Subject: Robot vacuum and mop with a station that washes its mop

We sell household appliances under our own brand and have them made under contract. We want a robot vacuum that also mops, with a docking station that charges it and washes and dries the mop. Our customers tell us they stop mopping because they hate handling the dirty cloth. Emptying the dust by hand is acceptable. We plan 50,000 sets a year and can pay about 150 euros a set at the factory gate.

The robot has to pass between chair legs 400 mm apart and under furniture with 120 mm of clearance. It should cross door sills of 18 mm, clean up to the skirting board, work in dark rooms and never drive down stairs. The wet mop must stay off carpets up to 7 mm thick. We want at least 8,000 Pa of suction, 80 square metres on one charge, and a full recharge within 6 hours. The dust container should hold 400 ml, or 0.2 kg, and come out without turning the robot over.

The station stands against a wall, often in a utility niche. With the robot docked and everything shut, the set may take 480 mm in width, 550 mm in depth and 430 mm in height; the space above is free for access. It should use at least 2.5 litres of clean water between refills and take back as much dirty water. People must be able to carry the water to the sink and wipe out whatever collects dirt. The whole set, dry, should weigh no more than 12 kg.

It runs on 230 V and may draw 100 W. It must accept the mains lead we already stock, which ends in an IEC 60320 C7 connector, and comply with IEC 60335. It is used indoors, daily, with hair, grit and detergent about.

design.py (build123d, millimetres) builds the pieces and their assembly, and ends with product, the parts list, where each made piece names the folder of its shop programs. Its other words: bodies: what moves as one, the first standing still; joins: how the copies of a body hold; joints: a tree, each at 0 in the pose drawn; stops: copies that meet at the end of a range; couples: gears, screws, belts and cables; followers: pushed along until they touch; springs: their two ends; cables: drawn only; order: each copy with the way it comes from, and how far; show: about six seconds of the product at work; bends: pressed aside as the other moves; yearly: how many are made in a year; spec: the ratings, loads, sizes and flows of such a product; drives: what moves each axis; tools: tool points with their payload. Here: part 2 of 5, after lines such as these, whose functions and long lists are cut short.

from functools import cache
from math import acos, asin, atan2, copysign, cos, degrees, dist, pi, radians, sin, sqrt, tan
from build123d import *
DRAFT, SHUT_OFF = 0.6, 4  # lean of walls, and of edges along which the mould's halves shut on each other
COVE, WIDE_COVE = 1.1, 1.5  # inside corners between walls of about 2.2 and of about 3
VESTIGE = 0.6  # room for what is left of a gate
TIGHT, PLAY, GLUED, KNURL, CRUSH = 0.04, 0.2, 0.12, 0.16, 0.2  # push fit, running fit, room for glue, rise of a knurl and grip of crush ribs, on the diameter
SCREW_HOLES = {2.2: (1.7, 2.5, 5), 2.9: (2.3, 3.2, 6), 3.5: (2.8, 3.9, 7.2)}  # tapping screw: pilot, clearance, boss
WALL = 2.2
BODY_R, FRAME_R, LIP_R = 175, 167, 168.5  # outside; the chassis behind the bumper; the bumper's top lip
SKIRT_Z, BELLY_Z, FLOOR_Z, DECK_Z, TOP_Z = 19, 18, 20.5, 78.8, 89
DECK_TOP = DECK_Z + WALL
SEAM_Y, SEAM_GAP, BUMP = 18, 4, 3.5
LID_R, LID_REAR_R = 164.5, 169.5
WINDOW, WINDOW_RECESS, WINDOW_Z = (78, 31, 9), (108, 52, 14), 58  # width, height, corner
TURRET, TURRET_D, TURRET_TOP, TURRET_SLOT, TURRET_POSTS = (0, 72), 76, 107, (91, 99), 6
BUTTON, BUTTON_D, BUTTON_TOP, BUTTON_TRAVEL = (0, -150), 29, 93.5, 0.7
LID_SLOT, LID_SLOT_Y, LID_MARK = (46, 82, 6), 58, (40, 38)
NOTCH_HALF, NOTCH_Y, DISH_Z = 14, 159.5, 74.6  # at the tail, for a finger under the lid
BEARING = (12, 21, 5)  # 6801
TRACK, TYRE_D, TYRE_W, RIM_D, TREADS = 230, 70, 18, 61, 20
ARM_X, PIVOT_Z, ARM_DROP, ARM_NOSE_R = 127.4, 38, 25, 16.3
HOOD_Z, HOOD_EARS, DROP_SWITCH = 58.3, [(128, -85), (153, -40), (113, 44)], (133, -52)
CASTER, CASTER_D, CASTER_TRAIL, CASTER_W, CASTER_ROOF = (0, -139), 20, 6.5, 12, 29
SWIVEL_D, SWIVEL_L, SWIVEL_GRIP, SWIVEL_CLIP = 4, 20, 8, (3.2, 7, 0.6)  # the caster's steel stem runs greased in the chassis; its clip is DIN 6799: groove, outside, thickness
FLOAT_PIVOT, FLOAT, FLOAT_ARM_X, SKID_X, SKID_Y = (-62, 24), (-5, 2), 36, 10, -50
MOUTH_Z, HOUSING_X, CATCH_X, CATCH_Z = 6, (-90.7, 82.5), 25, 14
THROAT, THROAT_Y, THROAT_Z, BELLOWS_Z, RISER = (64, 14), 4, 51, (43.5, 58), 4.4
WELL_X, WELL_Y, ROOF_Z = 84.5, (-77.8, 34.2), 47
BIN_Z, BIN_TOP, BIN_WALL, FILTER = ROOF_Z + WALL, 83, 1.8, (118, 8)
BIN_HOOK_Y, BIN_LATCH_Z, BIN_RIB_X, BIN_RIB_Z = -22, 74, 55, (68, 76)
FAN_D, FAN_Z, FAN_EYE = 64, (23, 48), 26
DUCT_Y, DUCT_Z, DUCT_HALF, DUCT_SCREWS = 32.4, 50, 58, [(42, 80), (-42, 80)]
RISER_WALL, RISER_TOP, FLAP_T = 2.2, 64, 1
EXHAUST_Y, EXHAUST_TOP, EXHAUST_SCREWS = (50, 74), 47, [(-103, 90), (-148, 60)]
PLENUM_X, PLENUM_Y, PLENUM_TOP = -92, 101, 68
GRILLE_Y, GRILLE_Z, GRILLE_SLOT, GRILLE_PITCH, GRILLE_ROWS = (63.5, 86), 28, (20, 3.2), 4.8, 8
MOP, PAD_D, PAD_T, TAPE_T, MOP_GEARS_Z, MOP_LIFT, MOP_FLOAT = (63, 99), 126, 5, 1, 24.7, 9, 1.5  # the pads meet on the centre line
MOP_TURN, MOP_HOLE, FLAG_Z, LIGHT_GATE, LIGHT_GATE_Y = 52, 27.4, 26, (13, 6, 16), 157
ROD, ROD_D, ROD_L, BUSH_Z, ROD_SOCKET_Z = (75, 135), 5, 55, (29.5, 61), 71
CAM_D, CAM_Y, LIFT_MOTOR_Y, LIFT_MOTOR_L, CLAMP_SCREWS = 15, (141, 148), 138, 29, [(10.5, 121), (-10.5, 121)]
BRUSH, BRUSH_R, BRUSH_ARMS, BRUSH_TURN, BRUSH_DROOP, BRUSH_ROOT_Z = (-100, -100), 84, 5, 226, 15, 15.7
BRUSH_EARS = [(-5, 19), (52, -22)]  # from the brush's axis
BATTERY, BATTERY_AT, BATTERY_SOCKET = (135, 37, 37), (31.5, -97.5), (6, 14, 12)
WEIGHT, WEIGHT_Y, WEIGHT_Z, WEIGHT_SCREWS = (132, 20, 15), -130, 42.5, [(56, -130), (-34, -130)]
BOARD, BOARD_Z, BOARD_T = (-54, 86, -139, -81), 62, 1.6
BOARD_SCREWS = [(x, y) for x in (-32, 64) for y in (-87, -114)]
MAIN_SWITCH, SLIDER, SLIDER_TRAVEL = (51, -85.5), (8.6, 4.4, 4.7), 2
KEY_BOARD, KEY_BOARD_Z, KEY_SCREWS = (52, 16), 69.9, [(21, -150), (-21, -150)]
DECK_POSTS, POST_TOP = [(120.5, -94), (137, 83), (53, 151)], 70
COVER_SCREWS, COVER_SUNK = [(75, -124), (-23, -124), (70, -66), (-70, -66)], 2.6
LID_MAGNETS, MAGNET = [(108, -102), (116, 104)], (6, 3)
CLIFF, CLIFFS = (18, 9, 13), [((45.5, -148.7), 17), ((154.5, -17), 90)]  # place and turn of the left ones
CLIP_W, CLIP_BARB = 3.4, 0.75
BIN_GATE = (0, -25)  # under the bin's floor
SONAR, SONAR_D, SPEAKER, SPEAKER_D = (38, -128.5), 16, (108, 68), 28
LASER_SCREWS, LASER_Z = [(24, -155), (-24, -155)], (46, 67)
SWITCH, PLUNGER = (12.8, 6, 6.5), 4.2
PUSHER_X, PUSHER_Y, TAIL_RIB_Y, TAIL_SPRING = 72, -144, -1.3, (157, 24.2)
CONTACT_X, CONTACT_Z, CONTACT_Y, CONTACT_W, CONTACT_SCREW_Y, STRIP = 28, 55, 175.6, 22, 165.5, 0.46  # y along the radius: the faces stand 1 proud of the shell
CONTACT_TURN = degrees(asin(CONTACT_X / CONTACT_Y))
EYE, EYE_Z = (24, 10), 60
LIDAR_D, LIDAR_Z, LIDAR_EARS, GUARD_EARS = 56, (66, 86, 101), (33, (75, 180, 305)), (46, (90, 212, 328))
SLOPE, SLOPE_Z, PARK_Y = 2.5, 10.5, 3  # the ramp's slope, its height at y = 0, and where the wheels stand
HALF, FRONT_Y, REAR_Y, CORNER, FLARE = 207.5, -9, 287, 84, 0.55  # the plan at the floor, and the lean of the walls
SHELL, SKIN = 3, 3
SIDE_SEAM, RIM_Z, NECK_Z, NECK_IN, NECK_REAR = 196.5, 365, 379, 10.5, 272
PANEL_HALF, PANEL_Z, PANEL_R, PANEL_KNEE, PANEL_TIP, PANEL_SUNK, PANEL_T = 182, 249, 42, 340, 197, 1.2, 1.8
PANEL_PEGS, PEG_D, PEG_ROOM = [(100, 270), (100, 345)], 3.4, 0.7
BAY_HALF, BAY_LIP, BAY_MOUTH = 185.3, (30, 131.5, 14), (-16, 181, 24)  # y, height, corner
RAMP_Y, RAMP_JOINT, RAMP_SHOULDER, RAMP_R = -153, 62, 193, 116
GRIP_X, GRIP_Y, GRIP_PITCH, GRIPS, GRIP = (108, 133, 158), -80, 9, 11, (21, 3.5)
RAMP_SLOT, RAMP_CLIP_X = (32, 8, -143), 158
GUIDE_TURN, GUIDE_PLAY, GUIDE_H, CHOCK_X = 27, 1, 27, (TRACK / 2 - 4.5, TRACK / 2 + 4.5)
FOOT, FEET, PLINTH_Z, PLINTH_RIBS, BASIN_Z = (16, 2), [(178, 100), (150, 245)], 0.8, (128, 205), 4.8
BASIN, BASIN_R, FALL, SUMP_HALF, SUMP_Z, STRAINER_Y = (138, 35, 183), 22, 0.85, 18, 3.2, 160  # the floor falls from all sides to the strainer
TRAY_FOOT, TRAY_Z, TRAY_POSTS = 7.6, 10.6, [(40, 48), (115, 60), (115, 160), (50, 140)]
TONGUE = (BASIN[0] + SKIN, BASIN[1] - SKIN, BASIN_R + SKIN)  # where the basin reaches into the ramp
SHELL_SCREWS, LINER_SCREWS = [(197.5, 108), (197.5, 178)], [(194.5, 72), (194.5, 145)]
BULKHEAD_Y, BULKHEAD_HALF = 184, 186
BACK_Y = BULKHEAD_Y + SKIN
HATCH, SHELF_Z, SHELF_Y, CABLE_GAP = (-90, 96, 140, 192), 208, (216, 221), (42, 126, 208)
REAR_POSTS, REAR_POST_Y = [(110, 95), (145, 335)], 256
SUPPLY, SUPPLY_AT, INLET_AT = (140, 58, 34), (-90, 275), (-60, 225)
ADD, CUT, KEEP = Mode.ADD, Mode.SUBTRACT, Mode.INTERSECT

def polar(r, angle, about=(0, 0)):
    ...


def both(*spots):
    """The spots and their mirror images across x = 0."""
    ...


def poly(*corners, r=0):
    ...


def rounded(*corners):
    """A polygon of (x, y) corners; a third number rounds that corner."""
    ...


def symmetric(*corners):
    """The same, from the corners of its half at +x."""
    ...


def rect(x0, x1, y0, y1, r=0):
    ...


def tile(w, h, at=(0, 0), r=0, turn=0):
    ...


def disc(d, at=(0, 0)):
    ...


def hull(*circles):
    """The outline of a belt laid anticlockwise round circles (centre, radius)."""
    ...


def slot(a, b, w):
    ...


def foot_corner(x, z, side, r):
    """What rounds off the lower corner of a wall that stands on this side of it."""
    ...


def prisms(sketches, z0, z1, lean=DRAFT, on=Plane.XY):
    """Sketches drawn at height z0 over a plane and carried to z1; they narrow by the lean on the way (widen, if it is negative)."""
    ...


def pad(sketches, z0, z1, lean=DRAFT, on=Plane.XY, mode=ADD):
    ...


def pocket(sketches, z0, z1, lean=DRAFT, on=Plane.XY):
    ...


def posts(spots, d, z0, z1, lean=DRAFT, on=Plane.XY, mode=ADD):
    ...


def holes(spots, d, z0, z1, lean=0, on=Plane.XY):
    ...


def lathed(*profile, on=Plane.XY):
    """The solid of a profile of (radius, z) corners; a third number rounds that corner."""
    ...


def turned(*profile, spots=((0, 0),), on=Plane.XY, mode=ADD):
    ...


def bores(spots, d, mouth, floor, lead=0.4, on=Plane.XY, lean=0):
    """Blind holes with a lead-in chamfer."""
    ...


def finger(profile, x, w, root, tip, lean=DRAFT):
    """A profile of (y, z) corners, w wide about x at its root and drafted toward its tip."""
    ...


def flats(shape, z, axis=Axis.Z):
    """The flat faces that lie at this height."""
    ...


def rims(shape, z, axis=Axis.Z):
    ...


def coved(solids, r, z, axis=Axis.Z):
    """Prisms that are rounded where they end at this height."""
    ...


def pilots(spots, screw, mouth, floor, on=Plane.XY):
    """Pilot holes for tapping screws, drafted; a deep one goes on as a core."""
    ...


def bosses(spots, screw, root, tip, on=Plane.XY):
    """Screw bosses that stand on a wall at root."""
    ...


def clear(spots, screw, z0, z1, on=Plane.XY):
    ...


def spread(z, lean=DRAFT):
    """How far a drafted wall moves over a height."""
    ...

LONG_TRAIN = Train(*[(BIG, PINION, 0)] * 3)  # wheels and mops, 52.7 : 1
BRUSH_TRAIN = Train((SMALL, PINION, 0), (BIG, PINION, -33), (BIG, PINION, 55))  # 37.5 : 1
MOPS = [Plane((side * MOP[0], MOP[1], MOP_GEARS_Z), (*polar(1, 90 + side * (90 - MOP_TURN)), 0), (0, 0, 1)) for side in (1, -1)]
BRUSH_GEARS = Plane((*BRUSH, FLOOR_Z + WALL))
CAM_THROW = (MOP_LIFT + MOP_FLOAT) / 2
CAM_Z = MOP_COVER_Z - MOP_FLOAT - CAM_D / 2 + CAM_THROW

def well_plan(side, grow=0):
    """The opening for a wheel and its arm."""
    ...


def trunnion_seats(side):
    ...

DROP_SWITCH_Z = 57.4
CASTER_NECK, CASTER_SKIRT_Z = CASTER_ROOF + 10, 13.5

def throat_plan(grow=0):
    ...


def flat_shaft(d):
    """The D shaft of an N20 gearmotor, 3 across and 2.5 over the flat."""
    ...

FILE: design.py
def make_lift_cam():
    """About the motor's shaft, with the throw toward +y."""
    length = CAM_Y[1] - CAM_Y[0]
    with BuildPart() as part:
        posts([(0, CAM_THROW)], CAM_D, 0, length)
        pocket(disc(CAM_D - 4, (0, CAM_THROW)) & rect(-9, 9, 3.2, 20), length, 2)
        pocket(flat_shaft(3 - TIGHT), 0, length, 0)
    return part.part


def make_motor_clamp():
    with BuildPart() as part:
        pad(slot(*CLAMP_SCREWS, 10), CAM_Z + 5, CAM_Z + 5 + WALL, 0)
        pad(tile(13, 1.6, (0, CLAMP_SCREWS[0][1])), CAM_Z + 5 + WALL, CAM_Z + 9.5, 0)
        clear(CLAMP_SCREWS, 2.9, CAM_Z, CAM_Z + 10)
    return part.part


# ---------------------------------------------------------------- the robot's body
REAR_START = SEAM_Y + SEAM_GAP
BIN_PLAN = (WELL_X - 3.3, WELL_Y[0] + 3.3, WELL_Y[1] - 4)
BUMPER_SWITCH_Y = PUSHER_Y + 1.4 + PLUNGER
SPRING_SEAT_Y = REAR_START + 0.7
CLIFF_PLACES = [((side * x, y), side * turn) for (x, y), turn in CLIFFS for side in (1, -1)]
BRUSH_POSTS = [(BRUSH[0] + x, BRUSH[1] + y) for x, y in BRUSH_EARS]
LIDAR_SCREWS, GUARD_SCREWS = ([polar(r, turn, TURRET) for turn in turns] for r, turns in (LIDAR_EARS, GUARD_EARS))
MOP_MOTORS = [tuple(frame.from_local_coords(LONG_TRAIN.motor))[:2] for frame in MOPS]
BATTERY_END = BATTERY_AT[0] + BATTERY[0] / 2
BATTERY_PORT, ROLLER_PORT = (BATTERY_END, BATTERY_AT[1]), (94, -40.5)
CONTACT_PLACES = [Rot(0, 0, -side * CONTACT_TURN) * Pos(0, CONTACT_SCREW_Y, CONTACT_Z) for side in (1, -1)]
CONTACT_SCREWS = [tuple(place.position)[:2] for place in CONTACT_PLACES]
SWITCH_SEATS = both((PUSHER_X, BUMPER_SWITCH_Y + SWITCH[2] / 2))
CLIPPED = [*((Location(spot, turn), CLIFF[0], CLIFF[2]) for spot, turn in CLIFF_PLACES), *((Pos(*spot), SWITCH[0], SWITCH[1]) for spot in SWITCH_SEATS)]  # place, length, height
CLIPS = [(place * Rot(0, 0, turn) * Pos(0, length / 2 + 0.25), FLOOR_Z + high + 0.1) for place, length, high in CLIPPED for turn in (90, -90)]


def body_plan(front, rear, y):
    """Two half discs that meet at y."""
    a, b = sqrt(front**2 - y**2), sqrt(rear**2 - y**2)
    return Face(Wire([Edge.make_three_point_arc((-a, y), (0, -front), (a, y)), Edge.make_line((a, y), (b, y)), Edge.make_three_point_arc((b, y), (0, rear), (-b, y)), Edge.make_line((-b, y), (-a, y))]))


def well_rect(inset=0):
    return rect(inset - WELL_X, WELL_X - inset, WELL_Y[0] + inset, WELL_Y[1] - inset, 7 - inset)


def roller_well(inset=0):
    return rect(inset - 104, 104 - inset, inset - 46, WELL_Y[1] - inset, 3.5 - inset)


def battery_well(inset=0):
    return tile(BATTERY[0] + 14.6 - 2 * inset, BATTERY[1] + 6.4 - 2 * inset, (BATTERY_AT[0] + 4, BATTERY_AT[1]), 3.5 - inset)


def tail_windows():
    """For the two charging contacts and the dock receiver"""
    return prisms([*(rect(x - CONTACT_W / 2 - 0.9, x + CONTACT_W / 2 + 0.9, CONTACT_Z, CONTACT_Z + 11) for x in (CONTACT_X, -CONTACT_X)), tile(EYE[0] + TIGHT, EYE[1] + TIGHT, (0, EYE_Z), 2)], 167, 200, -DRAFT, Plane.XZ)


def exhaust_slots():
    slots = [tile(*GRILLE_SLOT, (y, GRILLE_Z + GRILLE_SLOT[1] / 2 + GRILLE_PITCH * k)) for y in GRILLE_Y for k in range(GRILLE_ROWS)]
    return [prism - prisms(disc(2 * BODY_R - 9), 0, TOP_Z, 0)[0] for prism in prisms(slots, -138, -200, -DRAFT, Plane.YZ)]


def clip_part(top, *profile):
    """What is as wide as a hook, which tapers toward its barb."""
    return finger(poly(*profile), 0, CLIP_W + 2 * spread(top - BELLY_Z, SHUT_OFF), BELLY_Z, top + 2, SHUT_OFF)


def clip(top):
    """A hook on the chassis's floor, over the end of a sensor or a switch"""
    return clip_part(top, (0, FLOOR_Z), (1.25, FLOOR_Z), (1, top + 2), (0.2, top + 2), (-0.74, top + 0.5), (-CLIP_BARB, top), (-0.15, top))


def clip_windows():
    """The room under each hook's barb, down through the floor."""
    return [clip_part(top, (0, BELLY_Z), (0, FLOOR_Z), (-0.15, top), (-CLIP_BARB, top), (-CLIP_BARB - spread(top - BELLY_Z, SHUT_OFF), BELLY_Z)).moved(place) for place, top in CLIPS]


def bin_hook_notches():
    return [tile(6, 19, spot) for spot in both((BIN_PLAN[0] + 1, BIN_HOOK_Y))]


def bin_ribs():
    """Two wedges on the well's front wall press the bin back onto its seal"""
    front, (knee, top) = BIN_PLAN[1], BIN_RIB_Z
    wedge = poly((front - 1.5, BIN_Z), (front, BIN_Z), (front - spread(knee - BIN_Z), knee), (front - 1.5, top))
    return [finger(wedge, x, 2, BIN_Z, top) for x in (BIN_RIB_X, -BIN_RIB_X)]


TUB_LEAN = spread(TOP_Z - BELLY_Z)
RIM_STEP_Y = REAR_START + spread(TOP_Z - DECK_Z)  # where the rim rises past the deck


def chassis_room():
    """All that lies within the chassis's outer wall."""
    wall = TUB_LEAN + 2.3
    return coved(prisms(body_plan(FRAME_R - wall, BODY_R - wall, REAR_START + wall), FLOOR_Z, TOP_Z, -DRAFT), COVE, FLOOR_Z)[0]


def rooted(sketch, top, foot=FLOOR_Z):
    """A well's outside, with a fillet round its foot, on a slab that lies within the floor or roof on which it stands."""
    solid = prisms(sketch, foot, top)[0] + prisms(tile(400, 400), foot, foot - 2, 0)[0]
    return solid.fillet(COVE, solid.faces().filter_by(Axis.Z).sort_by(Axis.Z)[1].inner_wires().edges())


def make_chassis():
    lean, battery_top = TUB_LEAN, BELLY_Z + BATTERY[2] + 0.2
    spring_x, spring_z = TAIL_SPRING
    with BuildPart() as part:
        # tub
        pad(body_plan(FRAME_R - lean, BODY_R - lean, REAR_START + lean), BELLY_Z, TOP_Z, -DRAFT)
        fillet(part.edges().group_by(Axis.Z)[0].sort_by(Axis.Y)[-1], 2)
        wells = [rooted(well_rect(), DECK_Z), rooted(roller_well(0.2), BIN_Z), rooted(battery_well(), battery_top + WALL), rooted(disc(42.8, CASTER), CASTER_ROOF + WALL),
                 *(rooted(well_plan(side, 2.2), PIVOT_Z) for side in (1, -1))]  # for bin, roller, battery, caster and wheels
        for plan, roof in ((roller_well(2), BIN_Z), (battery_well(2).moved(Pos(0, 2)) & tile(2 * WELL_X - 14, 400), battery_top + WALL)):
            wells.append(rooted(well_rect(spread(roof - FLOOR_Z)), roof + 2, roof) & prisms(plan, roof - 1, roof + COVE + 0.1, 0)[0])
        add(chassis_room() - wells, mode=CUT)
        pocket(body_plan(BODY_R + 5, BODY_R - 3.5, 10), DECK_Z, TOP_Z, -DRAFT)
        pocket(rect(-200, 200, 0, RIM_STEP_Y), DECK_Z, TOP_Z, -SHUT_OFF)  # the rim's ends lean back
        turned((0, 0), (BODY_R + 0.2, 0), (BODY_R + 0.2, TOP_Z, 2), (0, TOP_Z), mode=KEEP)
        # webs, where a boss or well stands too close to a wall for the steel between them
        (outer_x, outer_y), (rear_x, rear_y), (clamp_x, clamp_y) = *HOOD_EARS[1:], CLAMP_SCREWS[0]
        pad([*(tile(5, 3.6, spot) for spot in both((outer_x - 3, outer_y))), *(tile(3.6, 5, spot) for spot in both((rear_x, rear_y - 3.5)))], FLOOR_Z, PIVOT_Z)
        pad([tile(3, 3, spot) for spot in both((clamp_x - 2.2, clamp_y - 2.6))], FLOOR_Z, CAM_Z + 2)
        pad(tile(4.4, 4.4, (WELL_X - 2.5, WELL_Y[0] + 3)), FLOOR_Z, battery_top + WALL)
        # the wells' insides
        pad([tile(16, 4.6, spot) for spot in both((CATCH_X, WELL_Y[1]))], FLOOR_Z, FLOOR_Z + 2.7)
        posts([CASTER], SWIVEL_D + 4.8, CASTER_ROOF, CASTER_NECK)
        posts([SONAR], SONAR_D + 3.6, FLOOR_Z, FLOOR_Z + 5)
        pad([tile(CLIFF[0] - 3, CLIFF[1] + 3.4, spot, 0, turn) for spot, turn in CLIFF_PLACES], FLOOR_Z, FLOOR_Z + 6)
        add(coved(prisms([well_rect(2.3), roller_well(2.3)], BELLY_Z, ROOF_Z), COVE - 0.3, ROOF_Z), mode=CUT)
        pocket([tile(12, 6, spot) for spot in both((CATCH_X, WELL_Y[1] - 2.6))], BELLY_Z, FLOOR_Z + 0.6)  # the guard's rear hooks rise into these
        add(coved(prisms(well_rect(2.25), DECK_Z, BIN_Z), COVE, BIN_Z), mode=CUT)
        pocket(bin_hook_notches(), DECK_Z, BIN_LATCH_Z - 4.5)
        add(bin_ribs())
        add(coved(prisms(battery_well(2.3), BELLY_Z, battery_top), COVE - 0.4, battery_top), mode=CUT)
        pad([rect(BATTERY_END + 0.2, BATTERY_END + 10, BATTERY_AT[1] + y - 0.9, BATTERY_AT[1] + y + 0.9) for y in (12, -12)], battery_top, BELLY_Z + 14)
        add(coved(prisms(disc(38.4, CASTER), BELLY_Z, CASTER_ROOF), COVE, CASTER_ROOF), mode=CUT)
        bores([CASTER], SWIVEL_D + PLAY, CASTER_ROOF, CASTER_NECK)
        pocket(poly((-180, BELLY_Z - 1), (-157.6, BELLY_Z - 1), (-164, SKIRT_Z), (-180, SKIRT_Z)), -200, 200, 0, Plane.YZ)  # the front edge is as high as the bumper's skirt
        add(finger(poly((-166, SKIRT_Z), (-159.3, CASTER_SKIRT_Z - 0.2), (-158.5, CASTER_SKIRT_Z - 0.2), (-158.4, SKIRT_Z)), 0, 2.4, SKIRT_Z, CASTER_SKIRT_Z - 1))  # it leads a sill under the caster
        pocket([well_plan(side) & disc(2 * FRAME_R - 6.4) for side in (1, -1)], BELLY_Z, PIVOT_Z, -DRAFT)
        for side in (1, -1):
            add(trunnion_seats(side), mode=CUT)
        pocket(throat_plan(6), ROOF_Z, BIN_Z, 0)
        holes([BIN_GATE], 8, BIN_Z, BIN_Z - VESTIGE, 45)
        pocket(rect(-DUCT_HALF - 0.6, DUCT_HALF + 0.6, WELL_Y[1] - 4, WELL_Y[1] + 2), DECK_Z, DUCT_Z - 0.2)
        pocket(tile(15, 17, BATTERY_PORT, 2), battery_top, battery_top + WALL, 0)  # the battery lead's plugs pass here
        pocket(tile(10, 5, ROLLER_PORT, 2), ROOF_Z, BIN_Z, 0)
        # forks for the roller housing's pivots
        pad([rect(side * (FLOAT_ARM_X + 1.3), side * (FLOAT_ARM_X + 4), WELL_Y[0] + 1.2, FLOAT_PIVOT[0] + 8) for side in (1, -1)], ROOF_Z, BELLY_Z)
        pocket(hull((FLOAT_PIVOT, 2.5 + PLAY / 2), ((FLOAT_PIVOT[0], 10), 2.9)), -FLOAT_ARM_X - 5, FLOAT_ARM_X + 5, 0, Plane.YZ)
        # seats for sensors, speaker, fan and mop lift
        bores([SONAR], SONAR_D + 2 * GLUED, FLOOR_Z + 5, FLOOR_Z, lean=DRAFT)
        holes([SONAR], SONAR_D - 3, BELLY_Z, FLOOR_Z)
        pocket([tile(CLIFF[0], CLIFF[1] + PLAY, spot, 0, turn) for spot, turn in CLIFF_PLACES], FLOOR_Z, FLOOR_Z + 6, -DRAFT)
        pocket([tile(CLIFF[0] - 6, CLIFF[1] - 3, spot, 1, turn) for spot, turn in CLIFF_PLACES], BELLY_Z, FLOOR_Z, 0)
        pad(disc(SPEAKER_D + 3.2, SPEAKER) - disc(SPEAKER_D + 2 * GLUED, SPEAKER), FLOOR_Z, FLOOR_Z + 3, 0)
        pocket([disc(SPEAKER_D - 3, SPEAKER) & tile(30, 3.4, (SPEAKER[0], SPEAKER[1] + 4.8 * k)) for k in range(-2, 3)], BELLY_Z, FLOOR_Z, 0)
        pad((disc(FAN_D + 8.6, TURRET) - disc(FAN_D + 5, TURRET)) - rect(-50, -15, EXHAUST_Y[0] - 3, EXHAUST_Y[1] + 3), FLOOR_Z, FLOOR_Z + 8)
        holes([BRUSH], BEARING[1] + 4.6, BELLY_Z, FLOOR_Z)
        bores(both(MOP), MOP_HOLE, FLOOR_Z, BELLY_Z, 1)
        pad(tile(LIGHT_GATE[0] + 3.2, LIGHT_GATE[1] + 3.2, (0, LIGHT_GATE_Y)) - tile(LIGHT_GATE[0] + GLUED, LIGHT_GATE[1] + GLUED, (0, LIGHT_GATE_Y)), FLOOR_Z, FLOOR_Z + 2, 0)
        posts(both(ROD), 9.5, FLOOR_Z, BUSH_Z[0] - MOP_FLOAT)
        bores(both(ROD), ROD_D - TIGHT, BUSH_Z[0] - MOP_FLOAT, FLOOR_Z - 0.5)
        pad([tile(16.4, 2, (0, y)) for y in (LIFT_MOTOR_Y - 21, LIFT_MOTOR_Y - 5)], FLOOR_Z, CAM_Z + 2)
        pocket(rect(-6.05, 6.05, LIFT_MOTOR_Y - 23, LIFT_MOTOR_Y), CAM_Z - 5, CAM_Z + 2, -DRAFT)
        pad([tile(8, 1.8, (0, y)) for y in (LIFT_MOTOR_Y + 0.9, LIFT_MOTOR_Y - LIFT_MOTOR_L - 0.9)], FLOOR_Z, CAM_Z - 2.5)
        # the bumper's guides, spring seats and switch pockets
        for half, z in ((0.85, FLOOR_Z), (3, FLOOR_Z + 10)):
            pocket([rect(x - half, x + half, -160, PUSHER_Y) for x in (PUSHER_X, -PUSHER_X)], z, DECK_Z, -DRAFT)
        pocket([rect(side * 162, side * 170, TAIL_RIB_Y - 0.62, TAIL_RIB_Y + 0.62 + BUMP) for side in (1, -1)], FLOOR_Z, DECK_Z, -DRAFT)
        pad([rect(side * 148, side * 164, SPRING_SEAT_Y, SPRING_SEAT_Y + 2.3) for side in (1, -1)], FLOOR_Z, spring_z + 7)
        pocket([rect(x - 1.4, x + 1.4, SPRING_SEAT_Y - 4.4, SPRING_SEAT_Y) for x in (spring_x, -spring_x)], BELLY_Z, FLOOR_Z, 0)
        pad([rect(x - 1, x + 1, SPRING_SEAT_Y - 4, SPRING_SEAT_Y + 1) for x in (spring_x, -spring_x)], spring_z - 1.5, spring_z + 1.5, 0)
        pad([tile(SWITCH[0] - 1, SWITCH[2] + 3, seat) - tile(SWITCH[0], SWITCH[2] + PLAY / 2, seat) - tile(5, 4, (seat[0], BUMPER_SWITCH_Y - 1)) for seat in SWITCH_SEATS], FLOOR_Z, FLOOR_Z + 3, 0)
        add(clip_windows(), mode=CUT)
        add([clip(top).moved(place) for place, top in CLIPS])
        pocket(rect(-30, 30, -170, -158), DECK_Z, LASER_Z[0])
        pocket(rect(-NOTCH_HALF, NOTCH_HALF, NOTCH_Y, 180), DISH_Z, TOP_Z, -DRAFT)
        # screw posts
        turned((0, FLOOR_Z), (6, FLOOR_Z), (5.4, POST_TOP), (0, POST_TOP), spots=both(*DECK_POSTS))
        holes(both(*DECK_POSTS), 8.4, BELLY_Z, POST_TOP - WALL, DRAFT)
        clear(both(*DECK_POSTS), 2.9, POST_TOP - WALL, POST_TOP)
        bosses(both(*HOOD_EARS), 2.9, FLOOR_Z, PIVOT_Z)
        bosses(BRUSH_POSTS, 2.9, FLOOR_Z, BRUSH_GEARS.origin.Z + BRUSH_TRAIN.depth)
        posts(BOARD_SCREWS, 6, BOARD_Z, battery_top + 1, -DRAFT)
        pilots(BOARD_SCREWS, 2.9, BOARD_Z, battery_top + 1.3)
        pad([rect(x - 1, x + 1, y - 8, BATTERY_AT[1] - BATTERY[1] / 2 - 2) for x, y in WEIGHT_SCREWS], FLOOR_Z, WEIGHT_Z)
        bosses(WEIGHT_SCREWS, 2.9, FLOOR_Z, WEIGHT_Z)
        bosses(LASER_SCREWS, 2.2, FLOOR_Z, LASER_Z[0])
        bosses(DUCT_SCREWS, 2.9, FLOOR_Z, DUCT_Z + 0.45)
        bosses(EXHAUST_SCREWS, 2.9, FLOOR_Z, PLENUM_TOP - 2)
        bosses(CLAMP_SCREWS, 2.9, FLOOR_Z, CAM_Z + 5)
        bosses(CONTACT_SCREWS, 2.9, FLOOR_Z, CONTACT_Z)
        bosses(COVER_SCREWS[2:], 2.9, ROOF_Z, BELLY_Z + COVER_SUNK)
        posts(COVER_SCREWS[:2], 6, FLOOR_Z, BELLY_Z + 10)
        pilots(COVER_SCREWS[:2], 2.9, BELLY_Z, BELLY_Z + 8.5)
        add(tail_windows() + exhaust_slots(), mode=CUT)
    return part.part


def bumper_skin(inset=0):
    """All that lies within the bumper's outer face, or within a face so far inside it."""
    return lathed((0, SKIRT_Z), (BODY_R - inset, SKIRT_Z), (BODY_R - inset - spread(TOP_Z - SKIRT_Z), TOP_Z - inset, 5.5 - inset), (0, TOP_Z - inset))


def window_prism(size, grow=0, lean=-DRAFT):
    w, h, r = size
    return prisms(tile(w + 2 * grow, h + 2 * grow, (0, WINDOW_Z), r + grow), -160, -200, lean, Plane.XZ)[0]


def within_lip():
    return prisms(disc(2 * LIP_R + 0.2), TOP_Z, DECK_Z - 0.2, SHUT_OFF)[0]


def behind_bumper():
    """All that lies behind its two ends, which are rounded at the foot."""
    return prisms(rect(-250, 250, SEAM_Y + 0.3, 250), SKIRT_Z, TOP_Z + 30, -DRAFT)[0] + prisms(foot_corner(SEAM_Y, SKIRT_Z, -1, 3), -250, 250, 0, Plane.YZ)[0]

def make_bumper():
    spring_x = TAIL_SPRING[0]
    with BuildPart() as part:
        add(bumper_skin())
        add(bumper_skin(WALL), mode=CUT)
        ribs = [rect(x - 1.3, x + 1.3, -170, PUSHER_Y + 1.4) for x in (PUSHER_X, -PUSHER_X)] + [rect(side * (spring_x - 5.6), side * 180, TAIL_RIB_Y - 1.3, TAIL_RIB_Y + 1.3) for side in (1, -1)]
        ribs += [tile(2.6, 5, (x, TAIL_RIB_Y + 1.8)) for x, in both((spring_x - 4.1,), (spring_x + 4.1,))]  # the springs sit between these
        add([rib & bumper_skin(1) for rib in prisms(ribs, TOP_Z - 1.5, FLOOR_Z + 0.1)])  # guides and stops
        for x, low in ((18, WINDOW_Z + WINDOW[1] / 2 + 3), (47, FLOOR_Z)):  # above and beside the window, these meet the deck and take a knock
            tip = spread(TOP_Z - 1.5 - DECK_TOP) - BUMP - sqrt(FRAME_R**2 - (x - 1) ** 2)
            add([rib & bumper_skin(1) for rib in prisms([rect(side * (x - 1), side * (x + 1), -180, tip) for side in (1, -1)], TOP_Z - 1.5, low)])
        add([within_lip(), behind_bumper()], mode=CUT)
        add(window_prism(WINDOW_RECESS) - bumper_skin(0.7), mode=CUT)
        add(window_prism(WINDOW), mode=CUT)
    return part.part


def make_window():
    with BuildPart() as part:
        add((window_prism(WINDOW, lean=DRAFT) & bumper_skin(0.7)) - bumper_skin(WALL + 1.1))
        add((window_prism(WINDOW, 2.5) & bumper_skin(WALL)) - bumper_skin(WALL + 1.1))
    return part.part


def lidar_plan(grow=0):
    return hull((TURRET, LIDAR_D / 2 + grow), ((TURRET[0] + 50, TURRET[1]), 13 + grow))


def make_deck():
    magnets, key_top = both(*LID_MAGNETS), KEY_BOARD_Z + BOARD_T
    with BuildPart() as part:  # under the lid
        pad(body_plan(FRAME_R, BODY_R - 3.9, REAR_START + 0.3), DECK_Z, DECK_TOP, 0)
        pad([disc(2 * FRAME_R - 12) & rect(-170, 170, y, y + 1.6) - rect(-104, 104, -170, 170) for y in (-60, 78)], DECK_Z, DECK_Z - 2, 0)
        dishes = lambda grow: [rect(-NOTCH_HALF - grow, NOTCH_HALF + grow, NOTCH_Y - grow, 190, 5 + grow), tile(24 + 2 * grow, 10 + 2 * grow, MAIN_SWITCH, 3 + grow)]  # for a finger under the lid, and on the main switch
        pad([dish & disc(2 * (BODY_R - 3.9)) for dish in dishes(2)], DECK_Z, DISH_Z - 2)
        pocket(dishes(0), DECK_TOP, DISH_Z, SHUT_OFF)
        pocket(tile(SLIDER_TRAVEL + 3.2, 3.2, MAIN_SWITCH), DISH_Z - 2, DISH_Z, 0)
        turned((0, DECK_TOP), (16.5, DECK_TOP), (15, DECK_TOP + 4.4), (0, DECK_TOP + 4.4), spots=MOP_MOTORS)
        turned((0, DECK_Z), (14.5, DECK_Z), (13.5, DECK_TOP + 2.4), (0, DECK_TOP + 2.4), spots=MOP_MOTORS, mode=CUT)
        posts(magnets, MAGNET[0] + 3.6, DECK_Z, DECK_TOP - MAGNET[1] - 1.5)
        bores(magnets, MAGNET[0] + GLUED, DECK_TOP, DECK_TOP - MAGNET[1], 0.3)
        posts(both(ROD), 9.5, DECK_Z, ROD_SOCKET_Z)
        bores(both(ROD), ROD_D + PLAY, ROD_SOCKET_Z, DECK_Z)
        bosses(both(*DECK_POSTS), 2.9, DECK_Z, POST_TOP)
        bosses(KEY_SCREWS, 2.2, DECK_Z, key_top)
        posts(both((DROP_SWITCH[0], DROP_SWITCH[1] + 4.6)), 3.2, DECK_Z, DROP_SWITCH_Z + SWITCH[2] + 0.1, 1)  # they keep the drop switches in their pockets
        posts(LIDAR_SCREWS + GUARD_SCREWS, 5, DECK_Z, DECK_TOP - 6.5)
        pilots(LIDAR_SCREWS + GUARD_SCREWS, 2.2, DECK_TOP, DECK_TOP - 5.4)
        pocket([well_rect(2.2), *bin_hook_notches(), lidar_plan(0.5), disc(BUTTON_D + 0.5, BUTTON), *(rect(x - 2, x + 2, -170, -147.5) for x in (PUSHER_X, -PUSHER_X))], DECK_Z - 3, DECK_TOP, 0)
    return part.part


def lid_notches():
    """In the skirt: at the tail for a finger, and in front for the button"""
    return prisms([rect(-NOTCH_HALF, NOTCH_HALF, NOTCH_Y, 250), rect(-10.5, 10.5, -250, 5 - LID_R)], DECK_TOP, TOP_Z - WALL, SHUT_OFF)


def make_top_lid():
    under, magnets = TOP_Z - WALL, both(*LID_MAGNETS)
    with BuildPart() as part:
        pad(body_plan(LID_R, LID_REAR_R, REAR_START), DECK_TOP, TOP_Z)
        fillet(part.faces().sort_by(Axis.Z)[-1].edges().filter_by(GeomType.CIRCLE), 1)
        pocket(body_plan(LID_R - 2, LID_REAR_R - 2, REAR_START + 2), DECK_TOP, under)
        fillet(rims(part, under).filter_by(GeomType.CIRCLE), COVE)
        pad([disc(2 * LID_R - 2) & rect(-170, 170, y, y + 1.3) for y in (-122, -84)] + [disc(2 * LID_R - 2) & rect(x - 0.65, x + 0.65, -170, 170) for x in (92, -92)], under, under - 3, 0)
        posts(magnets, MAGNET[0] + 3, under, DECK_TOP)
        bores(magnets, MAGNET[0] + GLUED, DECK_TOP, DECK_TOP + MAGNET[1], 0.3)
        holes(magnets, MAGNET[0] - 1.5, DECK_TOP, under)
        add(lid_notches(), mode=CUT)
        pocket([disc(TURRET_D + 6.5, TURRET), disc(BUTTON_D + 1.4, BUTTON) + tile(20, 20, (0, -LID_R))], DECK_TOP, TOP_Z)
        pocket([rect(side * LID_SLOT[0], side * LID_SLOT[1], LID_SLOT_Y - LID_SLOT[2] / 2, LID_SLOT_Y + LID_SLOT[2] / 2, 1.5) for side in (1, -1)], under, TOP_Z, 0)
        pocket(tile(26, 17, LID_MARK, 7) - tile(23.6, 14.6, LID_MARK, 5.8), TOP_Z, TOP_Z - 0.4, 0)  # the oval seam beside the turret
    return part.part


TURRET_STEP = 0.55  # from the drum out to the ring under the slots


def within_turret():
    """All that lies within the cone from the drum's eave down to the ring's sill."""
    r, (sill, eave) = TURRET_D / 2, TURRET_SLOT
    return lathed((0, DECK_TOP), (r + 1.5, DECK_TOP), (r + 1.5, sill - 0.5), (r + TURRET_STEP, sill), (r, eave), (r - 1, eave + 1), (0, eave + 1))


def make_turret_guard():
    """About the lidar's axis."""
    r, (sill, eave) = TURRET_D / 2, TURRET_SLOT
    with BuildPart() as part:
        turned((0, TURRET_TOP), (r - 0.3, TURRET_TOP, 3.5), (r, eave), (r - 2, eave), (r - 2.3, TURRET_TOP - 2, 1.8), (0, TURRET_TOP - 2))
        turned((r + TURRET_STEP + 0.1, DECK_TOP), (r + 2.6, DECK_TOP), (r + 2.4, sill, 1), (r + TURRET_STEP, sill))
        post = poly((r - 1.9, eave + 0.5), (r + 1.3, eave + 0.5), (r + 1.3, sill - 3), (r - 1.75, sill - 3))
        with PolarLocations(0, TURRET_POSTS):
            add(finger(post, 0, 3.6, eave + 0.5, sill - 3) & within_turret())
        ears = [polar(GUARD_EARS[0], turn) for turn in GUARD_EARS[1]]
        pad([slot(polar(r, turn), ear, 7) - disc(2 * r + 2) for ear, turn in zip(ears, GUARD_EARS[1])], DECK_TOP, DECK_TOP + 2, 0)
        clear(ears, 2.2, DECK_TOP, DECK_TOP + 2)
    return part.part


KEY_TOP, BUTTON_Z = KEY_BOARD_Z + BOARD_T + 5, DECK_Z - 1.2


def make_button():
    r, low = BUTTON_D / 2, BUTTON_Z
    with BuildPart() as part:
        turned((0, BUTTON_TOP), (r - 0.2, BUTTON_TOP, 1.2), (r, low), (r - 1.5, low), (r - 1.8, BUTTON_TOP - 1.8, 0.9), (1.9, BUTTON_TOP - 1.8), (1.6, KEY_TOP), (0, KEY_TOP))
        pad([tile(3.4, 9, (side * (r + 0.7), 0)) for side in (1, -1)], low, DECK_Z, 0)  # lugs under the deck
    return part.part


def pan_hollow():
    return finger(poly((-59.6, BELLY_Z), (-46.6, BELLY_Z - 5), (-21, BELLY_Z - 5), (-20, BELLY_Z)), 66, 48, BELLY_Z, BELLY_Z - 5, SHUT_OFF)


def make_bottom_cover():
    low, (pivot_y, pivot_z), edge = BELLY_Z - WALL, FLOAT_PIVOT, -26
    with BuildPart() as part:
        pad(rounded((-41, -119.5, 3), (-28, -119.5), (-28, -129, 3), (-18, -129, 3), (-18, -119.5), (70, -119.5), (70, -129, 3), (80, -129, 3), (80, -119.5), (111, -119.5, 3), (111, -76, 3), (84, -76), (84, edge), (-84, edge, 3), (-84, -78, 3), (-41, -78)), low, BELLY_Z, 0)
        pocket(rect(-SKID_X - 3, SKID_X + 3, SKID_Y - 2, 0), low, BELLY_Z, 0)
        add(finger(poly((-60, low), (-47, low - 5), (edge - 0.1, low - 5), (edge, low)), 62, 44, low, low - 5))  # a pan under the roller's motor, whose front rides up a sill
        add(pan_hollow(), mode=CUT)
        posts(COVER_SCREWS[2:], 10.6, BELLY_Z, BELLY_Z + COVER_SUNK)  # the heads behind the caster are sunk, so that no sill catches them
        holes(COVER_SCREWS[2:], 6.6, low, low + COVER_SUNK, DRAFT)
        pad([tile(2.4, 4.4, (side * (FLOAT_ARM_X + 2.9), pivot_y)) for side in (1, -1)], BELLY_Z, pivot_z - 2.6)
        clear(COVER_SCREWS, 2.9, low, BELLY_Z + COVER_SUNK)
    return part.part


def make_counterweight():
    """In the nose: it keeps the caster down while the wet mops are lifted."""
    with BuildPart() as part:
        pad(tile(*WEIGHT[:2], (0, WEIGHT_Y)), 0, WEIGHT[2], 0)
        clear(WEIGHT_SCREWS, 2.9, 0, WEIGHT[2])
    return part.part


CONTACT_HEEL, CONTACT_LEG, CONTACT_R = 3.2, 10, 1.4


def make_charging_contact():
    """The foot lies on z = 0 with its hole at the origin."""
    reach = CONTACT_Y - CONTACT_SCREW_Y
    with BuildPart() as part:
        pad(rounded((-CONTACT_HEEL, 0), (reach, 0, CONTACT_R + STRIP), (reach, CONTACT_LEG), (reach - STRIP, CONTACT_LEG), (reach - STRIP, STRIP, CONTACT_R), (-CONTACT_HEEL, STRIP)), -CONTACT_W / 2, CONTACT_W / 2, 0, Plane.YZ)
        clear([(0, 0)], 2.9, 0, STRIP)
    return part.part


# ---------------------------------------------------------------- bin and air way
def bin_plan(inset=0):
    half, front, rear = BIN_PLAN
    return rect(inset - half, half - inset, front + inset, rear - inset, 5 - inset)


FILTER_Y, BIN_RIM = BIN_PLAN[2] - BIN_WALL - FILTER[1] / 2 - 0.05, BIN_PLAN[0] + spread(BIN_TOP - BIN_Z)


def filter_window():
    return prisms(tile(FILTER[0] - 8, 12, (0, BIN_PLAN[2])), BIN_TOP, BIN_Z + BIN_WALL + 3, SHUT_OFF)


def make_dust_bin():
    floor, half = BIN_Z + BIN_WALL, FILTER[0] / 2
    with BuildPart() as part:
        pad(bin_plan(), BIN_Z, BIN_TOP, -DRAFT)
        fillet(rims(part, BIN_Z), 1.5 * BIN_WALL)
        pocket(bin_plan(BIN_WALL), floor, BIN_TOP, -DRAFT)
        pad(throat_plan(RISER + RISER_WALL), floor, RISER_TOP)
        fillet(rims(part, floor), BIN_WALL / 2)
        pocket(throat_plan(RISER), BIN_Z, RISER_TOP)
        pocket(throat_plan(RISER + 0.9), BIN_Z, BIN_Z + 1.4, 35)
        pad([tile(2, 10, spot) for spot in both((BIN_RIM, BIN_HOOK_Y))], BIN_TOP, BIN_LATCH_Z)
        front = FILTER_Y - FILTER[1] / 2 - 0.1
        pad([poly(*((side * x, y) for x, y in ((half + 0.1, BIN_PLAN[2] - 0.8), (half + 0.1, front), (half - 3, front), (half - 3, front - 1.7), (half + 1.8, front - 1.7), (half + 1.8, BIN_PLAN[2] - 0.8)))) for side in (1, -1)], floor, floor + 22)
        add(filter_window(), mode=CUT)
    return part.part


def make_bin_flap():
    """A collar, stretched over the riser, with a flap that lies on its rim. Suction lifts the front edge, which throws the dirt forward, away from the filter."""
    grip, top = RISER + RISER_WALL - 0.35, RISER_TOP + FLAP_T
    with BuildPart() as part:
        pad(throat_plan(grip + 1.2), top, RISER_TOP - 6, 0)
        pocket(throat_plan(grip), RISER_TOP - 6, RISER_TOP, 0)
        pocket((throat_plan(grip) - throat_plan(grip - 1)) & rect(-50, 50, -50, THROAT_Y + THROAT[1] / 2 + RISER - 2), RISER_TOP, top, 0)
    return part.part


BIN_HOOKS = [Location((side * BIN_RIM, BIN_HOOK_Y), -90 * side) for side in (1, -1)]


def bin_hook_parts(*profile):
    """What is as wide as the lid's hooks, which taper toward their barbs."""
    return [finger(poly(*profile), 0, 10.8, BIN_TOP + BIN_WALL, BIN_LATCH_Z - 3, SHUT_OFF).moved(place) for place in BIN_HOOKS]


def bin_hook_windows():
    top, barb = BIN_TOP + BIN_WALL, BIN_LATCH_Z - 0.1
    return bin_hook_parts((1.27, top), (1.25, BIN_TOP), (1.15, barb), (0.25, barb), (0.25 - spread(top - barb, SHUT_OFF), top))


def make_bin_lid():
    grow, top = spread(BIN_TOP - BIN_Z), BIN_TOP + BIN_WALL
    dimples = [tile(22, 34, (x, -35), 8) for x in (20, -20)]
    with BuildPart() as part:
        pad(bin_plan(-grow), BIN_TOP, top, 0)
        add(coved(prisms(dimples, BIN_TOP, BIN_TOP - 9, 4), COVE + 1.5, BIN_TOP - 9))
        fillet(flats(part, BIN_TOP)[0].inner_wires().edges(), COVE)
        add(coved(prisms([tile(18.6, 30.6, (x, -35), 6.3) for x in (20, -20)], top, top - 9, 4), COVE, top - 9), mode=CUT)
        pad((bin_plan(BIN_WALL - grow + 0.1) - bin_plan(BIN_WALL + 1.4)) - rect(-FILTER[0] / 2 - 1, FILTER[0] / 2 + 1, 0, 50), BIN_TOP, BIN_TOP - 3)
        add(prisms(tile(FILTER[0], 1.6, (0, BIN_PLAN[2] - 0.6)), BIN_TOP, DECK_Z - 4)[0] & prisms(tile(FILTER[0] - 8.2, 12, (0, BIN_PLAN[2])), BIN_TOP, DECK_Z - 4, SHUT_OFF)[0])
        # two hooks, so that the bin can be lifted by its lid
        pad([rect(-8, 8, -1, 2.65).moved(place) for place in BIN_HOOKS], BIN_TOP, top, 0)
        add(bin_hook_windows(), mode=CUT)
        add(bin_hook_parts((1.25, BIN_TOP), (2.65, BIN_TOP), (2.5, BIN_LATCH_Z - 3), (1.5, BIN_LATCH_Z - 3), (0.25, BIN_LATCH_Z - 0.7), (0.25, BIN_LATCH_Z - 0.1), (1.15, BIN_LATCH_Z - 0.1)))
    return part.part


def duct_mouth(inset=0):
    return rect(inset - DUCT_HALF, DUCT_HALF - inset, DUCT_Z + inset, DECK_Z - 0.3 - inset, 4.5 - inset)


def duct_ports():
    return prisms(disc(FAN_EYE, TURRET), DUCT_Z + 3.5, 20, -DRAFT) + prisms([disc(SCREW_HOLES[2.9][1], spot) for spot in DUCT_SCREWS], DUCT_Z + 3.5, 20, 0)


def make_fan_duct():
    tail = lambda inset: rect(inset - 24, 24 - inset, DUCT_Z + inset, DUCT_Z + 14.5 - inset, 4.5 - inset)
    with BuildPart() as part:
        pad(duct_mouth(), DUCT_Y, DUCT_Y + 9, on=Plane.XZ)
        pad(tail(0), DUCT_Y, TURRET[1] + 22, on=Plane.XZ)
        pad(rect(-48, 48, DUCT_Z, DUCT_Z + 3.1), DUCT_Y, DUCT_SCREWS[0][1] + 6, on=Plane.XZ)
        for plan, end in ((duct_mouth(2), DUCT_Y + 7), (tail(2), TURRET[1] + 20)):
            add(coved(prisms(plan, DUCT_Y, end, on=Plane.XZ), COVE, end, Axis.Y), mode=CUT)
        add(duct_ports(), mode=CUT)
    return part.part


def make_bin_seal():
    with BuildPart() as part:
        pad(duct_mouth() - duct_mouth(3.5), 0, 3, 0)
    return part.part


def make_fan_seal():
    with BuildPart() as part:
        pad(disc(FAN_EYE + 14) - disc(FAN_EYE + 1), 0, 3.5, 0)
    return part.part


def cradle_notch():
    return prisms(rect(-50, -15, EXHAUST_Y[0] - 1.5, EXHAUST_Y[1] + 1.5), FLOOR_Z + 11, FAN_Z[0], SHUT_OFF)[0]


def make_fan_cradle():
    r = FAN_D / 2
    with BuildPart() as part:
        turned((r - 9, FLOOR_Z), (r + 2.5, FLOOR_Z), (r + 2.6, FLOOR_Z + 11), (r + 0.1, FLOOR_Z + 11), (r - 0.05, FAN_Z[0]), (r - 9, FAN_Z[0]), spots=[TURRET])
        add(cradle_notch(), mode=CUT)
    return part.part


def exhaust_neck():
    return prisms(rect(PLENUM_X - 1, -FAN_D / 2 - 3.5, EXHAUST_Y[0] + 0.1, EXHAUST_Y[1]), FLOOR_Z, EXHAUST_TOP)[0]


def plenum_bound():
    """Just within the chassis's wall, and clear of its fillet."""
    r = BODY_R - 3.3
    return lathed((0, FLOOR_Z), (r - 1.7, FLOOR_Z), (r, FLOOR_Z + 1.7), (r - spread(PLENUM_TOP - FLOOR_Z), PLENUM_TOP), (0, PLENUM_TOP))


def make_exhaust_duct():
    """A neck over the fan's outlet, and a chamber in which the air slows down before the grille."""
    near, far = EXHAUST_Y
    with BuildPart() as part:
        add(exhaust_neck())
        pad(rect(-180, PLENUM_X, near, PLENUM_Y), FLOOR_Z, PLENUM_TOP)
        add(plenum_bound(), mode=KEEP)
        for plan, roof in ((rect(PLENUM_X - 5, 0, near + 2.1, far - 2), EXHAUST_TOP - 2), (rect(-190, PLENUM_X - 2, near + 2, PLENUM_Y - 2, COVE + 1), PLENUM_TOP - 2)):
            add(coved(prisms(plan, FLOOR_Z, roof), COVE - 0.1, roof), mode=CUT)
        holes(both(DECK_POSTS[1])[1:], 11.6, PLENUM_TOP - 2, PLENUM_TOP)
        clear(EXHAUST_SCREWS, 2.9, PLENUM_TOP - 2, PLENUM_TOP)
    return part.part


def make_main_board():
    with BuildPart() as part:
        pad(rect(*BOARD, 3), 0, BOARD_T, 0)
        clear(BOARD_SCREWS, 2.9, 0, BOARD_T)
        holes([polar(4.1, turn, MAIN_SWITCH) for turn in (0, 180)], 1.5, 0, BOARD_T)  # for the legs of the switch's frame
    return part.part


def make_button_board():
    with BuildPart() as part:
        pad(tile(*KEY_BOARD, BUTTON, 2), 0, BOARD_T, 0)
        clear(KEY_SCREWS, 2.2, 0, BOARD_T)
    return part.part


# ---------------------------------------------------------------- the station's body
def ramp_z(y):
    return SLOPE_Z + y * tan(radians(SLOPE))


ROBOT = Location((0, PARK_Y, ramp_z(PARK_Y)), (SLOPE, 0, 0))
GROUND = Plane(ROBOT)
RIM_GROW = spread(RIM_Z, FLARE)
LEDGE_Z = RIM_Z + SKIN
BULKHEAD_Z = (ramp_z(BACK_Y), NECK_Z - SKIN - 0.2)


def above(offset=0):
    """All that lies higher than so much over the ramp's plane, which levels out under the rear cover."""
    return prisms(poly(*((y, ramp_z(min(y, SIDE_SEAM)) + offset) for y in (-300, SIDE_SEAM, 400)), (400, 500), (-300, 500)), -300, 300, 0, Plane.YZ)[0]


def trimmed(sketches, z0, z1, offset, lean=DRAFT, mode=ADD):
    """Prisms whose tops follow the ramp's plane."""
    add([solid - above(offset) for solid in prisms(sketches, z0, z1, lean)], mode=mode)


def tower_plan(inset=0):
    return symmetric((HALF - inset, FRONT_Y + inset, CORNER - inset), (HALF - inset, REAR_Y - inset, REAR_Y - SIDE_SEAM - inset))


def tower(inset=0):
    return prisms(tower_plan(inset), 0, RIM_Z, -FLARE)[0]


def bay(grow=0):
    """The room for the robot, with its flared mouth."""
    def section(y, top, corner):
        return Plane.XZ.offset(-y) * symmetric((BAY_HALF + grow, 0), (BAY_HALF + grow - spread(top), top, corner + grow))

    (lip_y, lip_z, lip_r), (mouth_y, mouth_z, mouth_r) = BAY_LIP, BAY_MOUTH
    sections = [section(mouth_y, mouth_z + 1.5 * grow, mouth_r), *(section(y, lip_z + grow, lip_r) for y in (lip_y + 0.4 * grow, BULKHEAD_Y + 4 - grow / 2))]
    return Solid.make_loft([face.outer_wire() for face in sections], ruled=True)


def plinth_plan(inset=0):
    return (tower_plan(inset - 0.3) & rect(-300, 300, RAMP_JOINT + inset, 300)) + rect(inset - TONGUE[0], TONGUE[0] - inset, TONGUE[1] + inset, 120, TONGUE[2] - inset)


def basin_plan(grow=0):
    half, front, rear = BASIN
    return rect(-half - grow, half + grow, front - grow, rear + grow, BASIN_R + grow)


def over_basin_floor(offset=0):
    """All that lies higher than so much over the basin's floor, a flat cone."""
    return lathed((0, BASIN_Z + offset), (250, BASIN_Z + offset + spread(250, FALL)), (250, 40), (0, 40)).moved(Location((0, STRAINER_Y), 90))


def sump_plan(grow=0):
    return rect(-SUMP_HALF - 2.3 - grow, SUMP_HALF + 2.3 + grow, STRAINER_Y - 1.2 - grow, BASIN[2] - 0.5 + grow)


def guide_plan(side):
    """A wall with three buttresses, tangent to the parked robot's tail. The two lead it in from 10 off centre, and leave it 1."""
    face = BODY_R - spread(TOP_Z - GUIDE_H) + GUIDE_PLAY
    plan = rect(face, face + 3, -20 * side, 10 * side) + [rect(face + 1, face + 14, side * y - 1.1, side * y + 1.1) for y in (-15, -4, 7)]
    return plan.moved(Location((0, PARK_Y - spread(GUIDE_H, SLOPE)), 90 - side * (90 - GUIDE_TURN)))


def seat_z(y):
    """Where a screw's head bears under the plinth."""
    return ramp_z(y) - SKIN - 0.4


def screw_ear(sketch, spot):
    """A foot with a boss, for a screw that comes up through the plinth."""
    z = ramp_z(spot[1])
    add([solid & above() for solid in prisms(sketch, z - 1, z + SKIN) + prisms(disc(7.4, spot), z - 1, z + 12)])
    pilots([spot], 3.5, z - 0.2, z + 11)


def ramp_catches():
    return prisms([tile(5.8, 9, (x, RAMP_JOINT + 1)) for x in (RAMP_CLIP_X, -RAMP_CLIP_X)], PLINTH_Z, 6.3, SHUT_OFF)


def make_plinth():
    seats = both(*SHELL_SCREWS, *LINER_SCREWS)
    with BuildPart() as part:
        trimmed(plinth_plan(), PLINTH_Z, 30, 0)
        # the hollow round and under the wash basin, the basin, ribs, feet and seats for shell and liner
        room = prisms(plinth_plan(SKIN), PLINTH_Z, 30)[0]
        sloping = (room - prisms(basin_plan(SKIN), 25, PLINTH_Z)[0]).split(GROUND.offset(-SKIN), Keep.BOTTOM)
        level = room.split(Plane.XY.offset(ramp_z(SIDE_SEAM) - SKIN), Keep.BOTTOM)
        for hollow, end in ((sloping, 0), (level, 300)):  # they meet within the rear rib
            add(hollow.fillet(WIDE_COVE, hollow.faces().sort_by(SortBy.AREA)[-2:].sort_by(Axis.Z)[-1].edges()) & prisms(rect(-300, 300, PLINTH_RIBS[1] + 1, end), 0, 30, 0)[0], mode=CUT)
        add(room - over_basin_floor(-SKIN), mode=CUT)
        pad(sump_plan(2.6), BASIN_Z, PLINTH_Z)
        trimmed([rect(-HALF + 2, HALF - 2, y, y + 1.9) for y in PLINTH_RIBS] + [rect(x - 0.95, x + 0.95, PLINTH_RIBS[1] + 0.5, REAR_Y - 1.5) for x in (90, -90)], 25, 1.6, -1)
        trimmed([disc(FOOT[0] + 3, foot) - disc(FOOT[0] - 7, foot) for foot in both(*FEET)], 25, FOOT[1], -1)
        water = (prisms(basin_plan(), 25, SUMP_Z)[0] & over_basin_floor()).solid()
        add(water.fillet(WIDE_COVE, [edge for edge in water.faces().sort_by(SortBy.AREA)[-2:].sort_by(Axis.Z)[0].edges() if edge.distance_to((0, STRAINER_Y, BASIN_Z)) > 1]), mode=CUT)
        pocket(sump_plan(), BASIN_Z + 2, SUMP_Z)
        posts(both(*TRAY_POSTS), 4, BASIN_Z - 0.2, TRAY_Z - 2)
        add([wall & above(-1) for wall in prisms([guide_plan(side) for side in (1, -1)], 10, ramp_z(80) + GUIDE_H)])
        for seat in seats:
            posts([seat], 9, ramp_z(seat[1]) - 1, seat_z(seat[1]))
        clear(seats, 3.5, 0, 25)
        # groove for the bulkhead, lip for the rear cover, the sump's walls with the slots for the strainer
        add([wall & above(-1) for wall in prisms([rect(side * 146, side * (BULKHEAD_HALF + 2), BULKHEAD_Y - 2, BACK_Y + 2) - rect(0, side * (BULKHEAD_HALF + 0.15), BULKHEAD_Y - 0.1, BACK_Y + 0.1)
                                                   - rect(side * (BAY_HALF - 1.5), side * 200, 170, BULKHEAD_Y + 0.3) for side in (1, -1)], 17, BULKHEAD_Z[0] + 4.5)])
        add([(lip & above(-1)) - above(3) for lip in prisms((tower_plan(SHELL + 0.1) - tower_plan(SHELL + 2)) & rect(-300, 300, 222, 300), 15, 30)])
        pad([rect(side * (SUMP_HALF - 2), side * (SUMP_HALF + 4.4), STRAINER_Y - 3, STRAINER_Y + 3) + rect(side * (SUMP_HALF + 2), side * (SUMP_HALF + 4.4), STRAINER_Y, BASIN[2] + 0.8)
             - rect(0, side * (SUMP_HALF + 2.2), STRAINER_Y - 1.1, STRAINER_Y + 1.1) for side in (1, -1)], SUMP_Z, 14)
        # catches for the ramp's clips
        add(ramp_catches(), mode=CUT)
        trimmed([rect(side * (RAMP_CLIP_X + 1), side * (RAMP_CLIP_X + 9), RAMP_JOINT + 14, RAMP_JOINT + 16.2) for side in (1, -1)], 14, PLINTH_Z, -1)
    return part.part


def ramp_plan(inset=0):
    gap = 0.3 + inset
    return symmetric((TONGUE[0] + gap, TONGUE[1] - gap, TONGUE[2] + gap), (TONGUE[0] + gap, RAMP_JOINT - gap), (HALF + 0.3 - inset, RAMP_JOINT - gap, 5 - inset), (RAMP_SHOULDER - inset, RAMP_Y + inset, RAMP_R - inset))


def make_ramp():
    width, depth, y = RAMP_SLOT
    catch = RAMP_JOINT + 16.15
    with BuildPart() as part:
        trimmed(ramp_plan(), 0, 20, 0)
        chamfer([edge for edge in part.faces().sort_by(Axis.Z)[-1].edges() if edge.length > 70 and edge.center().Y < 10], 1)
        trimmed(ramp_plan(SKIN), 0, 20, -SKIN, mode=CUT)
        ribs = [rect(x - 0.85, x + 0.85, -200, 100) for x in (-165, -TRACK / 2, -60, 0, 60, TRACK / 2, 165)] + [rect(-250, 250, y, y + 1.7) for y in (-104, -58, PARK_Y)]
        trimmed([rib & ramp_plan(1.2) for rib in ribs], 14, 0, -1.5)
        pocket([tile(*GRIP, (side * x, GRIP_Y + GRIP_PITCH * k), 1.2) for side in (1, -1) for x in GRIP_X for k in range(GRIPS)], 1, -1, 3, GROUND)
        pocket(tile(width, depth, (0, y), 2), 0, 10, 3)
        for chock in (poly((-15.2, -0.5), (-10, -0.5), (-10.3, 1.3), (-11.3, 1.3)), poly((12, -0.5), (20, -0.5), (17, 3), (15, 3), (12.4, 1.9))):  # each tyre parks between these, which square and hold the robot
            add([finger(chock, x, 2.2, -0.5, 3).moved(ROBOT) for x, in both(*zip(CHOCK_X))])
        for side in (1, -1):  # clips
            pad(poly(*((side * (RAMP_CLIP_X + x), y) for x, y in ((-1, RAMP_JOINT - 1), (1, RAMP_JOINT - 1), (1, catch), (1.9, catch + 0.2), (1.9, catch + 1), (0.2, catch + 5), (-1, catch + 5)))), 0, 6)
    return part.part


def panel_prism(grow=0):
    return prisms(symmetric((PANEL_HALF + grow, PANEL_Z - grow, PANEL_R + grow), (PANEL_HALF + grow, PANEL_KNEE, 25), (PANEL_TIP + 6.2 * grow, RIM_Z - 0.7 + 8 * grow)), 35, -40, -DRAFT, Plane.XZ)[0]


def peg_holes():
    """A round hole places the panel and a slot squares it; the upper two leave their pegs room for the mouldings' scatter and the glue"""
    datum, (x, z), *upper = both(*PANEL_PEGS)
    return prisms([disc(PEG_D + GLUED, datum), slot((x - PEG_ROOM, z), (x + PEG_ROOM, z), PEG_D + GLUED), *(disc(PEG_D + 2 * PEG_ROOM, peg) for peg in upper)], -40, FRONT_Y + 2, 0, Plane.XZ)


def bay_feet():
    """What rounds off the legs on both sides of the bay."""
    return prisms([foot_corner(side * (BAY_HALF - 0.2), ramp_z(20), side, 6) for side in (1, -1)], BAY_MOUTH[0], 40, 0, Plane.XZ)


def make_front_shell():
    with BuildPart() as part:
        add(tower())
        add(tower(SHELL), mode=CUT)
        pad(rect(-300, 300, -100, SIDE_SEAM - 0.7), 0, RIM_Z, FLARE, mode=KEEP)
        add(above(), mode=KEEP)
        add(bay(), mode=CUT)
        add(bay_feet(), mode=CUT)
        add(panel_prism(0.2) - tower(PANEL_SUNK), mode=CUT)
        add(peg_holes(), mode=CUT)
        for x, y in both(*SHELL_SCREWS):
            screw_ear(slot((x, y), (copysign(HALF - 1, x), y), 10) & tower_plan(1), (x, y))
    return part.part


def make_front_panel():
    with BuildPart() as part:
        add((panel_prism() & tower(PANEL_SUNK - PANEL_T)) - tower(PANEL_SUNK))
        for x, z in both(*PANEL_PEGS):
            back = FRONT_Y - spread(z, FLARE) + PANEL_SUNK
            turned((0, back - 0.5), (PEG_D / 2, back - 0.5), (PEG_D / 2, back + 2.2), (PEG_D / 2 - 0.3, back + 2.8), (0, back + 2.8), spots=[(x, z)], on=Plane.XZ)
    return part.part


INLET_SCREWS = [(INLET_AT[0] + k * 17, INLET_AT[1]) for k in (1, -1)]
INLET_Y = REAR_Y + spread(INLET_AT[1] + 9, FLARE)


def make_rear_cover():
    inner, wells = HALF - SHELL - 0.15, both(*REAR_POSTS)
    with BuildPart() as part:
        add(tower())
        add(tower(SHELL - 0.3), mode=CUT)
        pad(rect(-300, 300, ramp_z(SIDE_SEAM) + 0.1, RIM_Z), SIDE_SEAM, 300, on=Plane.XZ, mode=KEEP)
        for side in (1, -1):  # a tongue behind the seam
            strip = lambda out: poly(*((side * (inner - inset + spread(z, FLARE)), z) for inset, z in ((1.5, 40), (-out, 40), (-out, RIM_Z - 8), (1.5, RIM_Z - 8))))
            pad(strip(0), SIDE_SEAM, SIDE_SEAM - 6, on=Plane.XZ)
            add(prisms(strip(1.5), SIDE_SEAM, SIDE_SEAM + 22, -DRAFT, Plane.XZ)[0] & tower(1))
        # the shelf that shuts the mains off from the water, screw wells, mains inlet and vents
        shelf = prisms(tile(500, 1.3, (0, SHELF_Z + 2.8)), SIDE_SEAM + 3, REAR_Y + 5, -DRAFT, Plane.XZ)[0] & tower(1)
        add(shelf - prisms(tile(2 * BULKHEAD_HALF + 3, 20, (0, SHELF_Z)), SIDE_SEAM, SHELF_Y[0], on=Plane.XZ)[0])
        add([well & tower(1) for well in prisms([disc(13.6, spot) for spot in wells], REAR_Y + 4, REAR_POST_Y, on=Plane.XZ)])
        add(coved(prisms([disc(9.4, spot) for spot in wells], REAR_Y + 4, REAR_POST_Y + SKIN, on=Plane.XZ), 0.8, REAR_POST_Y + SKIN, Axis.Y), mode=CUT)
        clear(wells, 3.5, REAR_POST_Y, REAR_POST_Y + SKIN, Plane.XZ)
        posts(INLET_SCREWS, 6, INLET_Y - 1, INLET_Y - 9.5, on=Plane.XZ)
        pilots(INLET_SCREWS, 2.9, INLET_Y, INLET_Y - 8.3, Plane.XZ)
        pocket([tile(24.4, 15.4, INLET_AT, 3), *(tile(70, 3, (x, z), 1.4) for x in (45, -45) for z in (*range(150, 200, 8), *range(250, 275, 8), *range(310, 335, 8)))], REAR_Y + 6, REAR_Y - 4, on=Plane.XZ)
    return part.part


def behind_liner(top):
    return prisms(rect(-300, 300, BULKHEAD_Y - 0.2 - spread(BAY_LIP[1] + SKIN), 300), 0, top)[0]
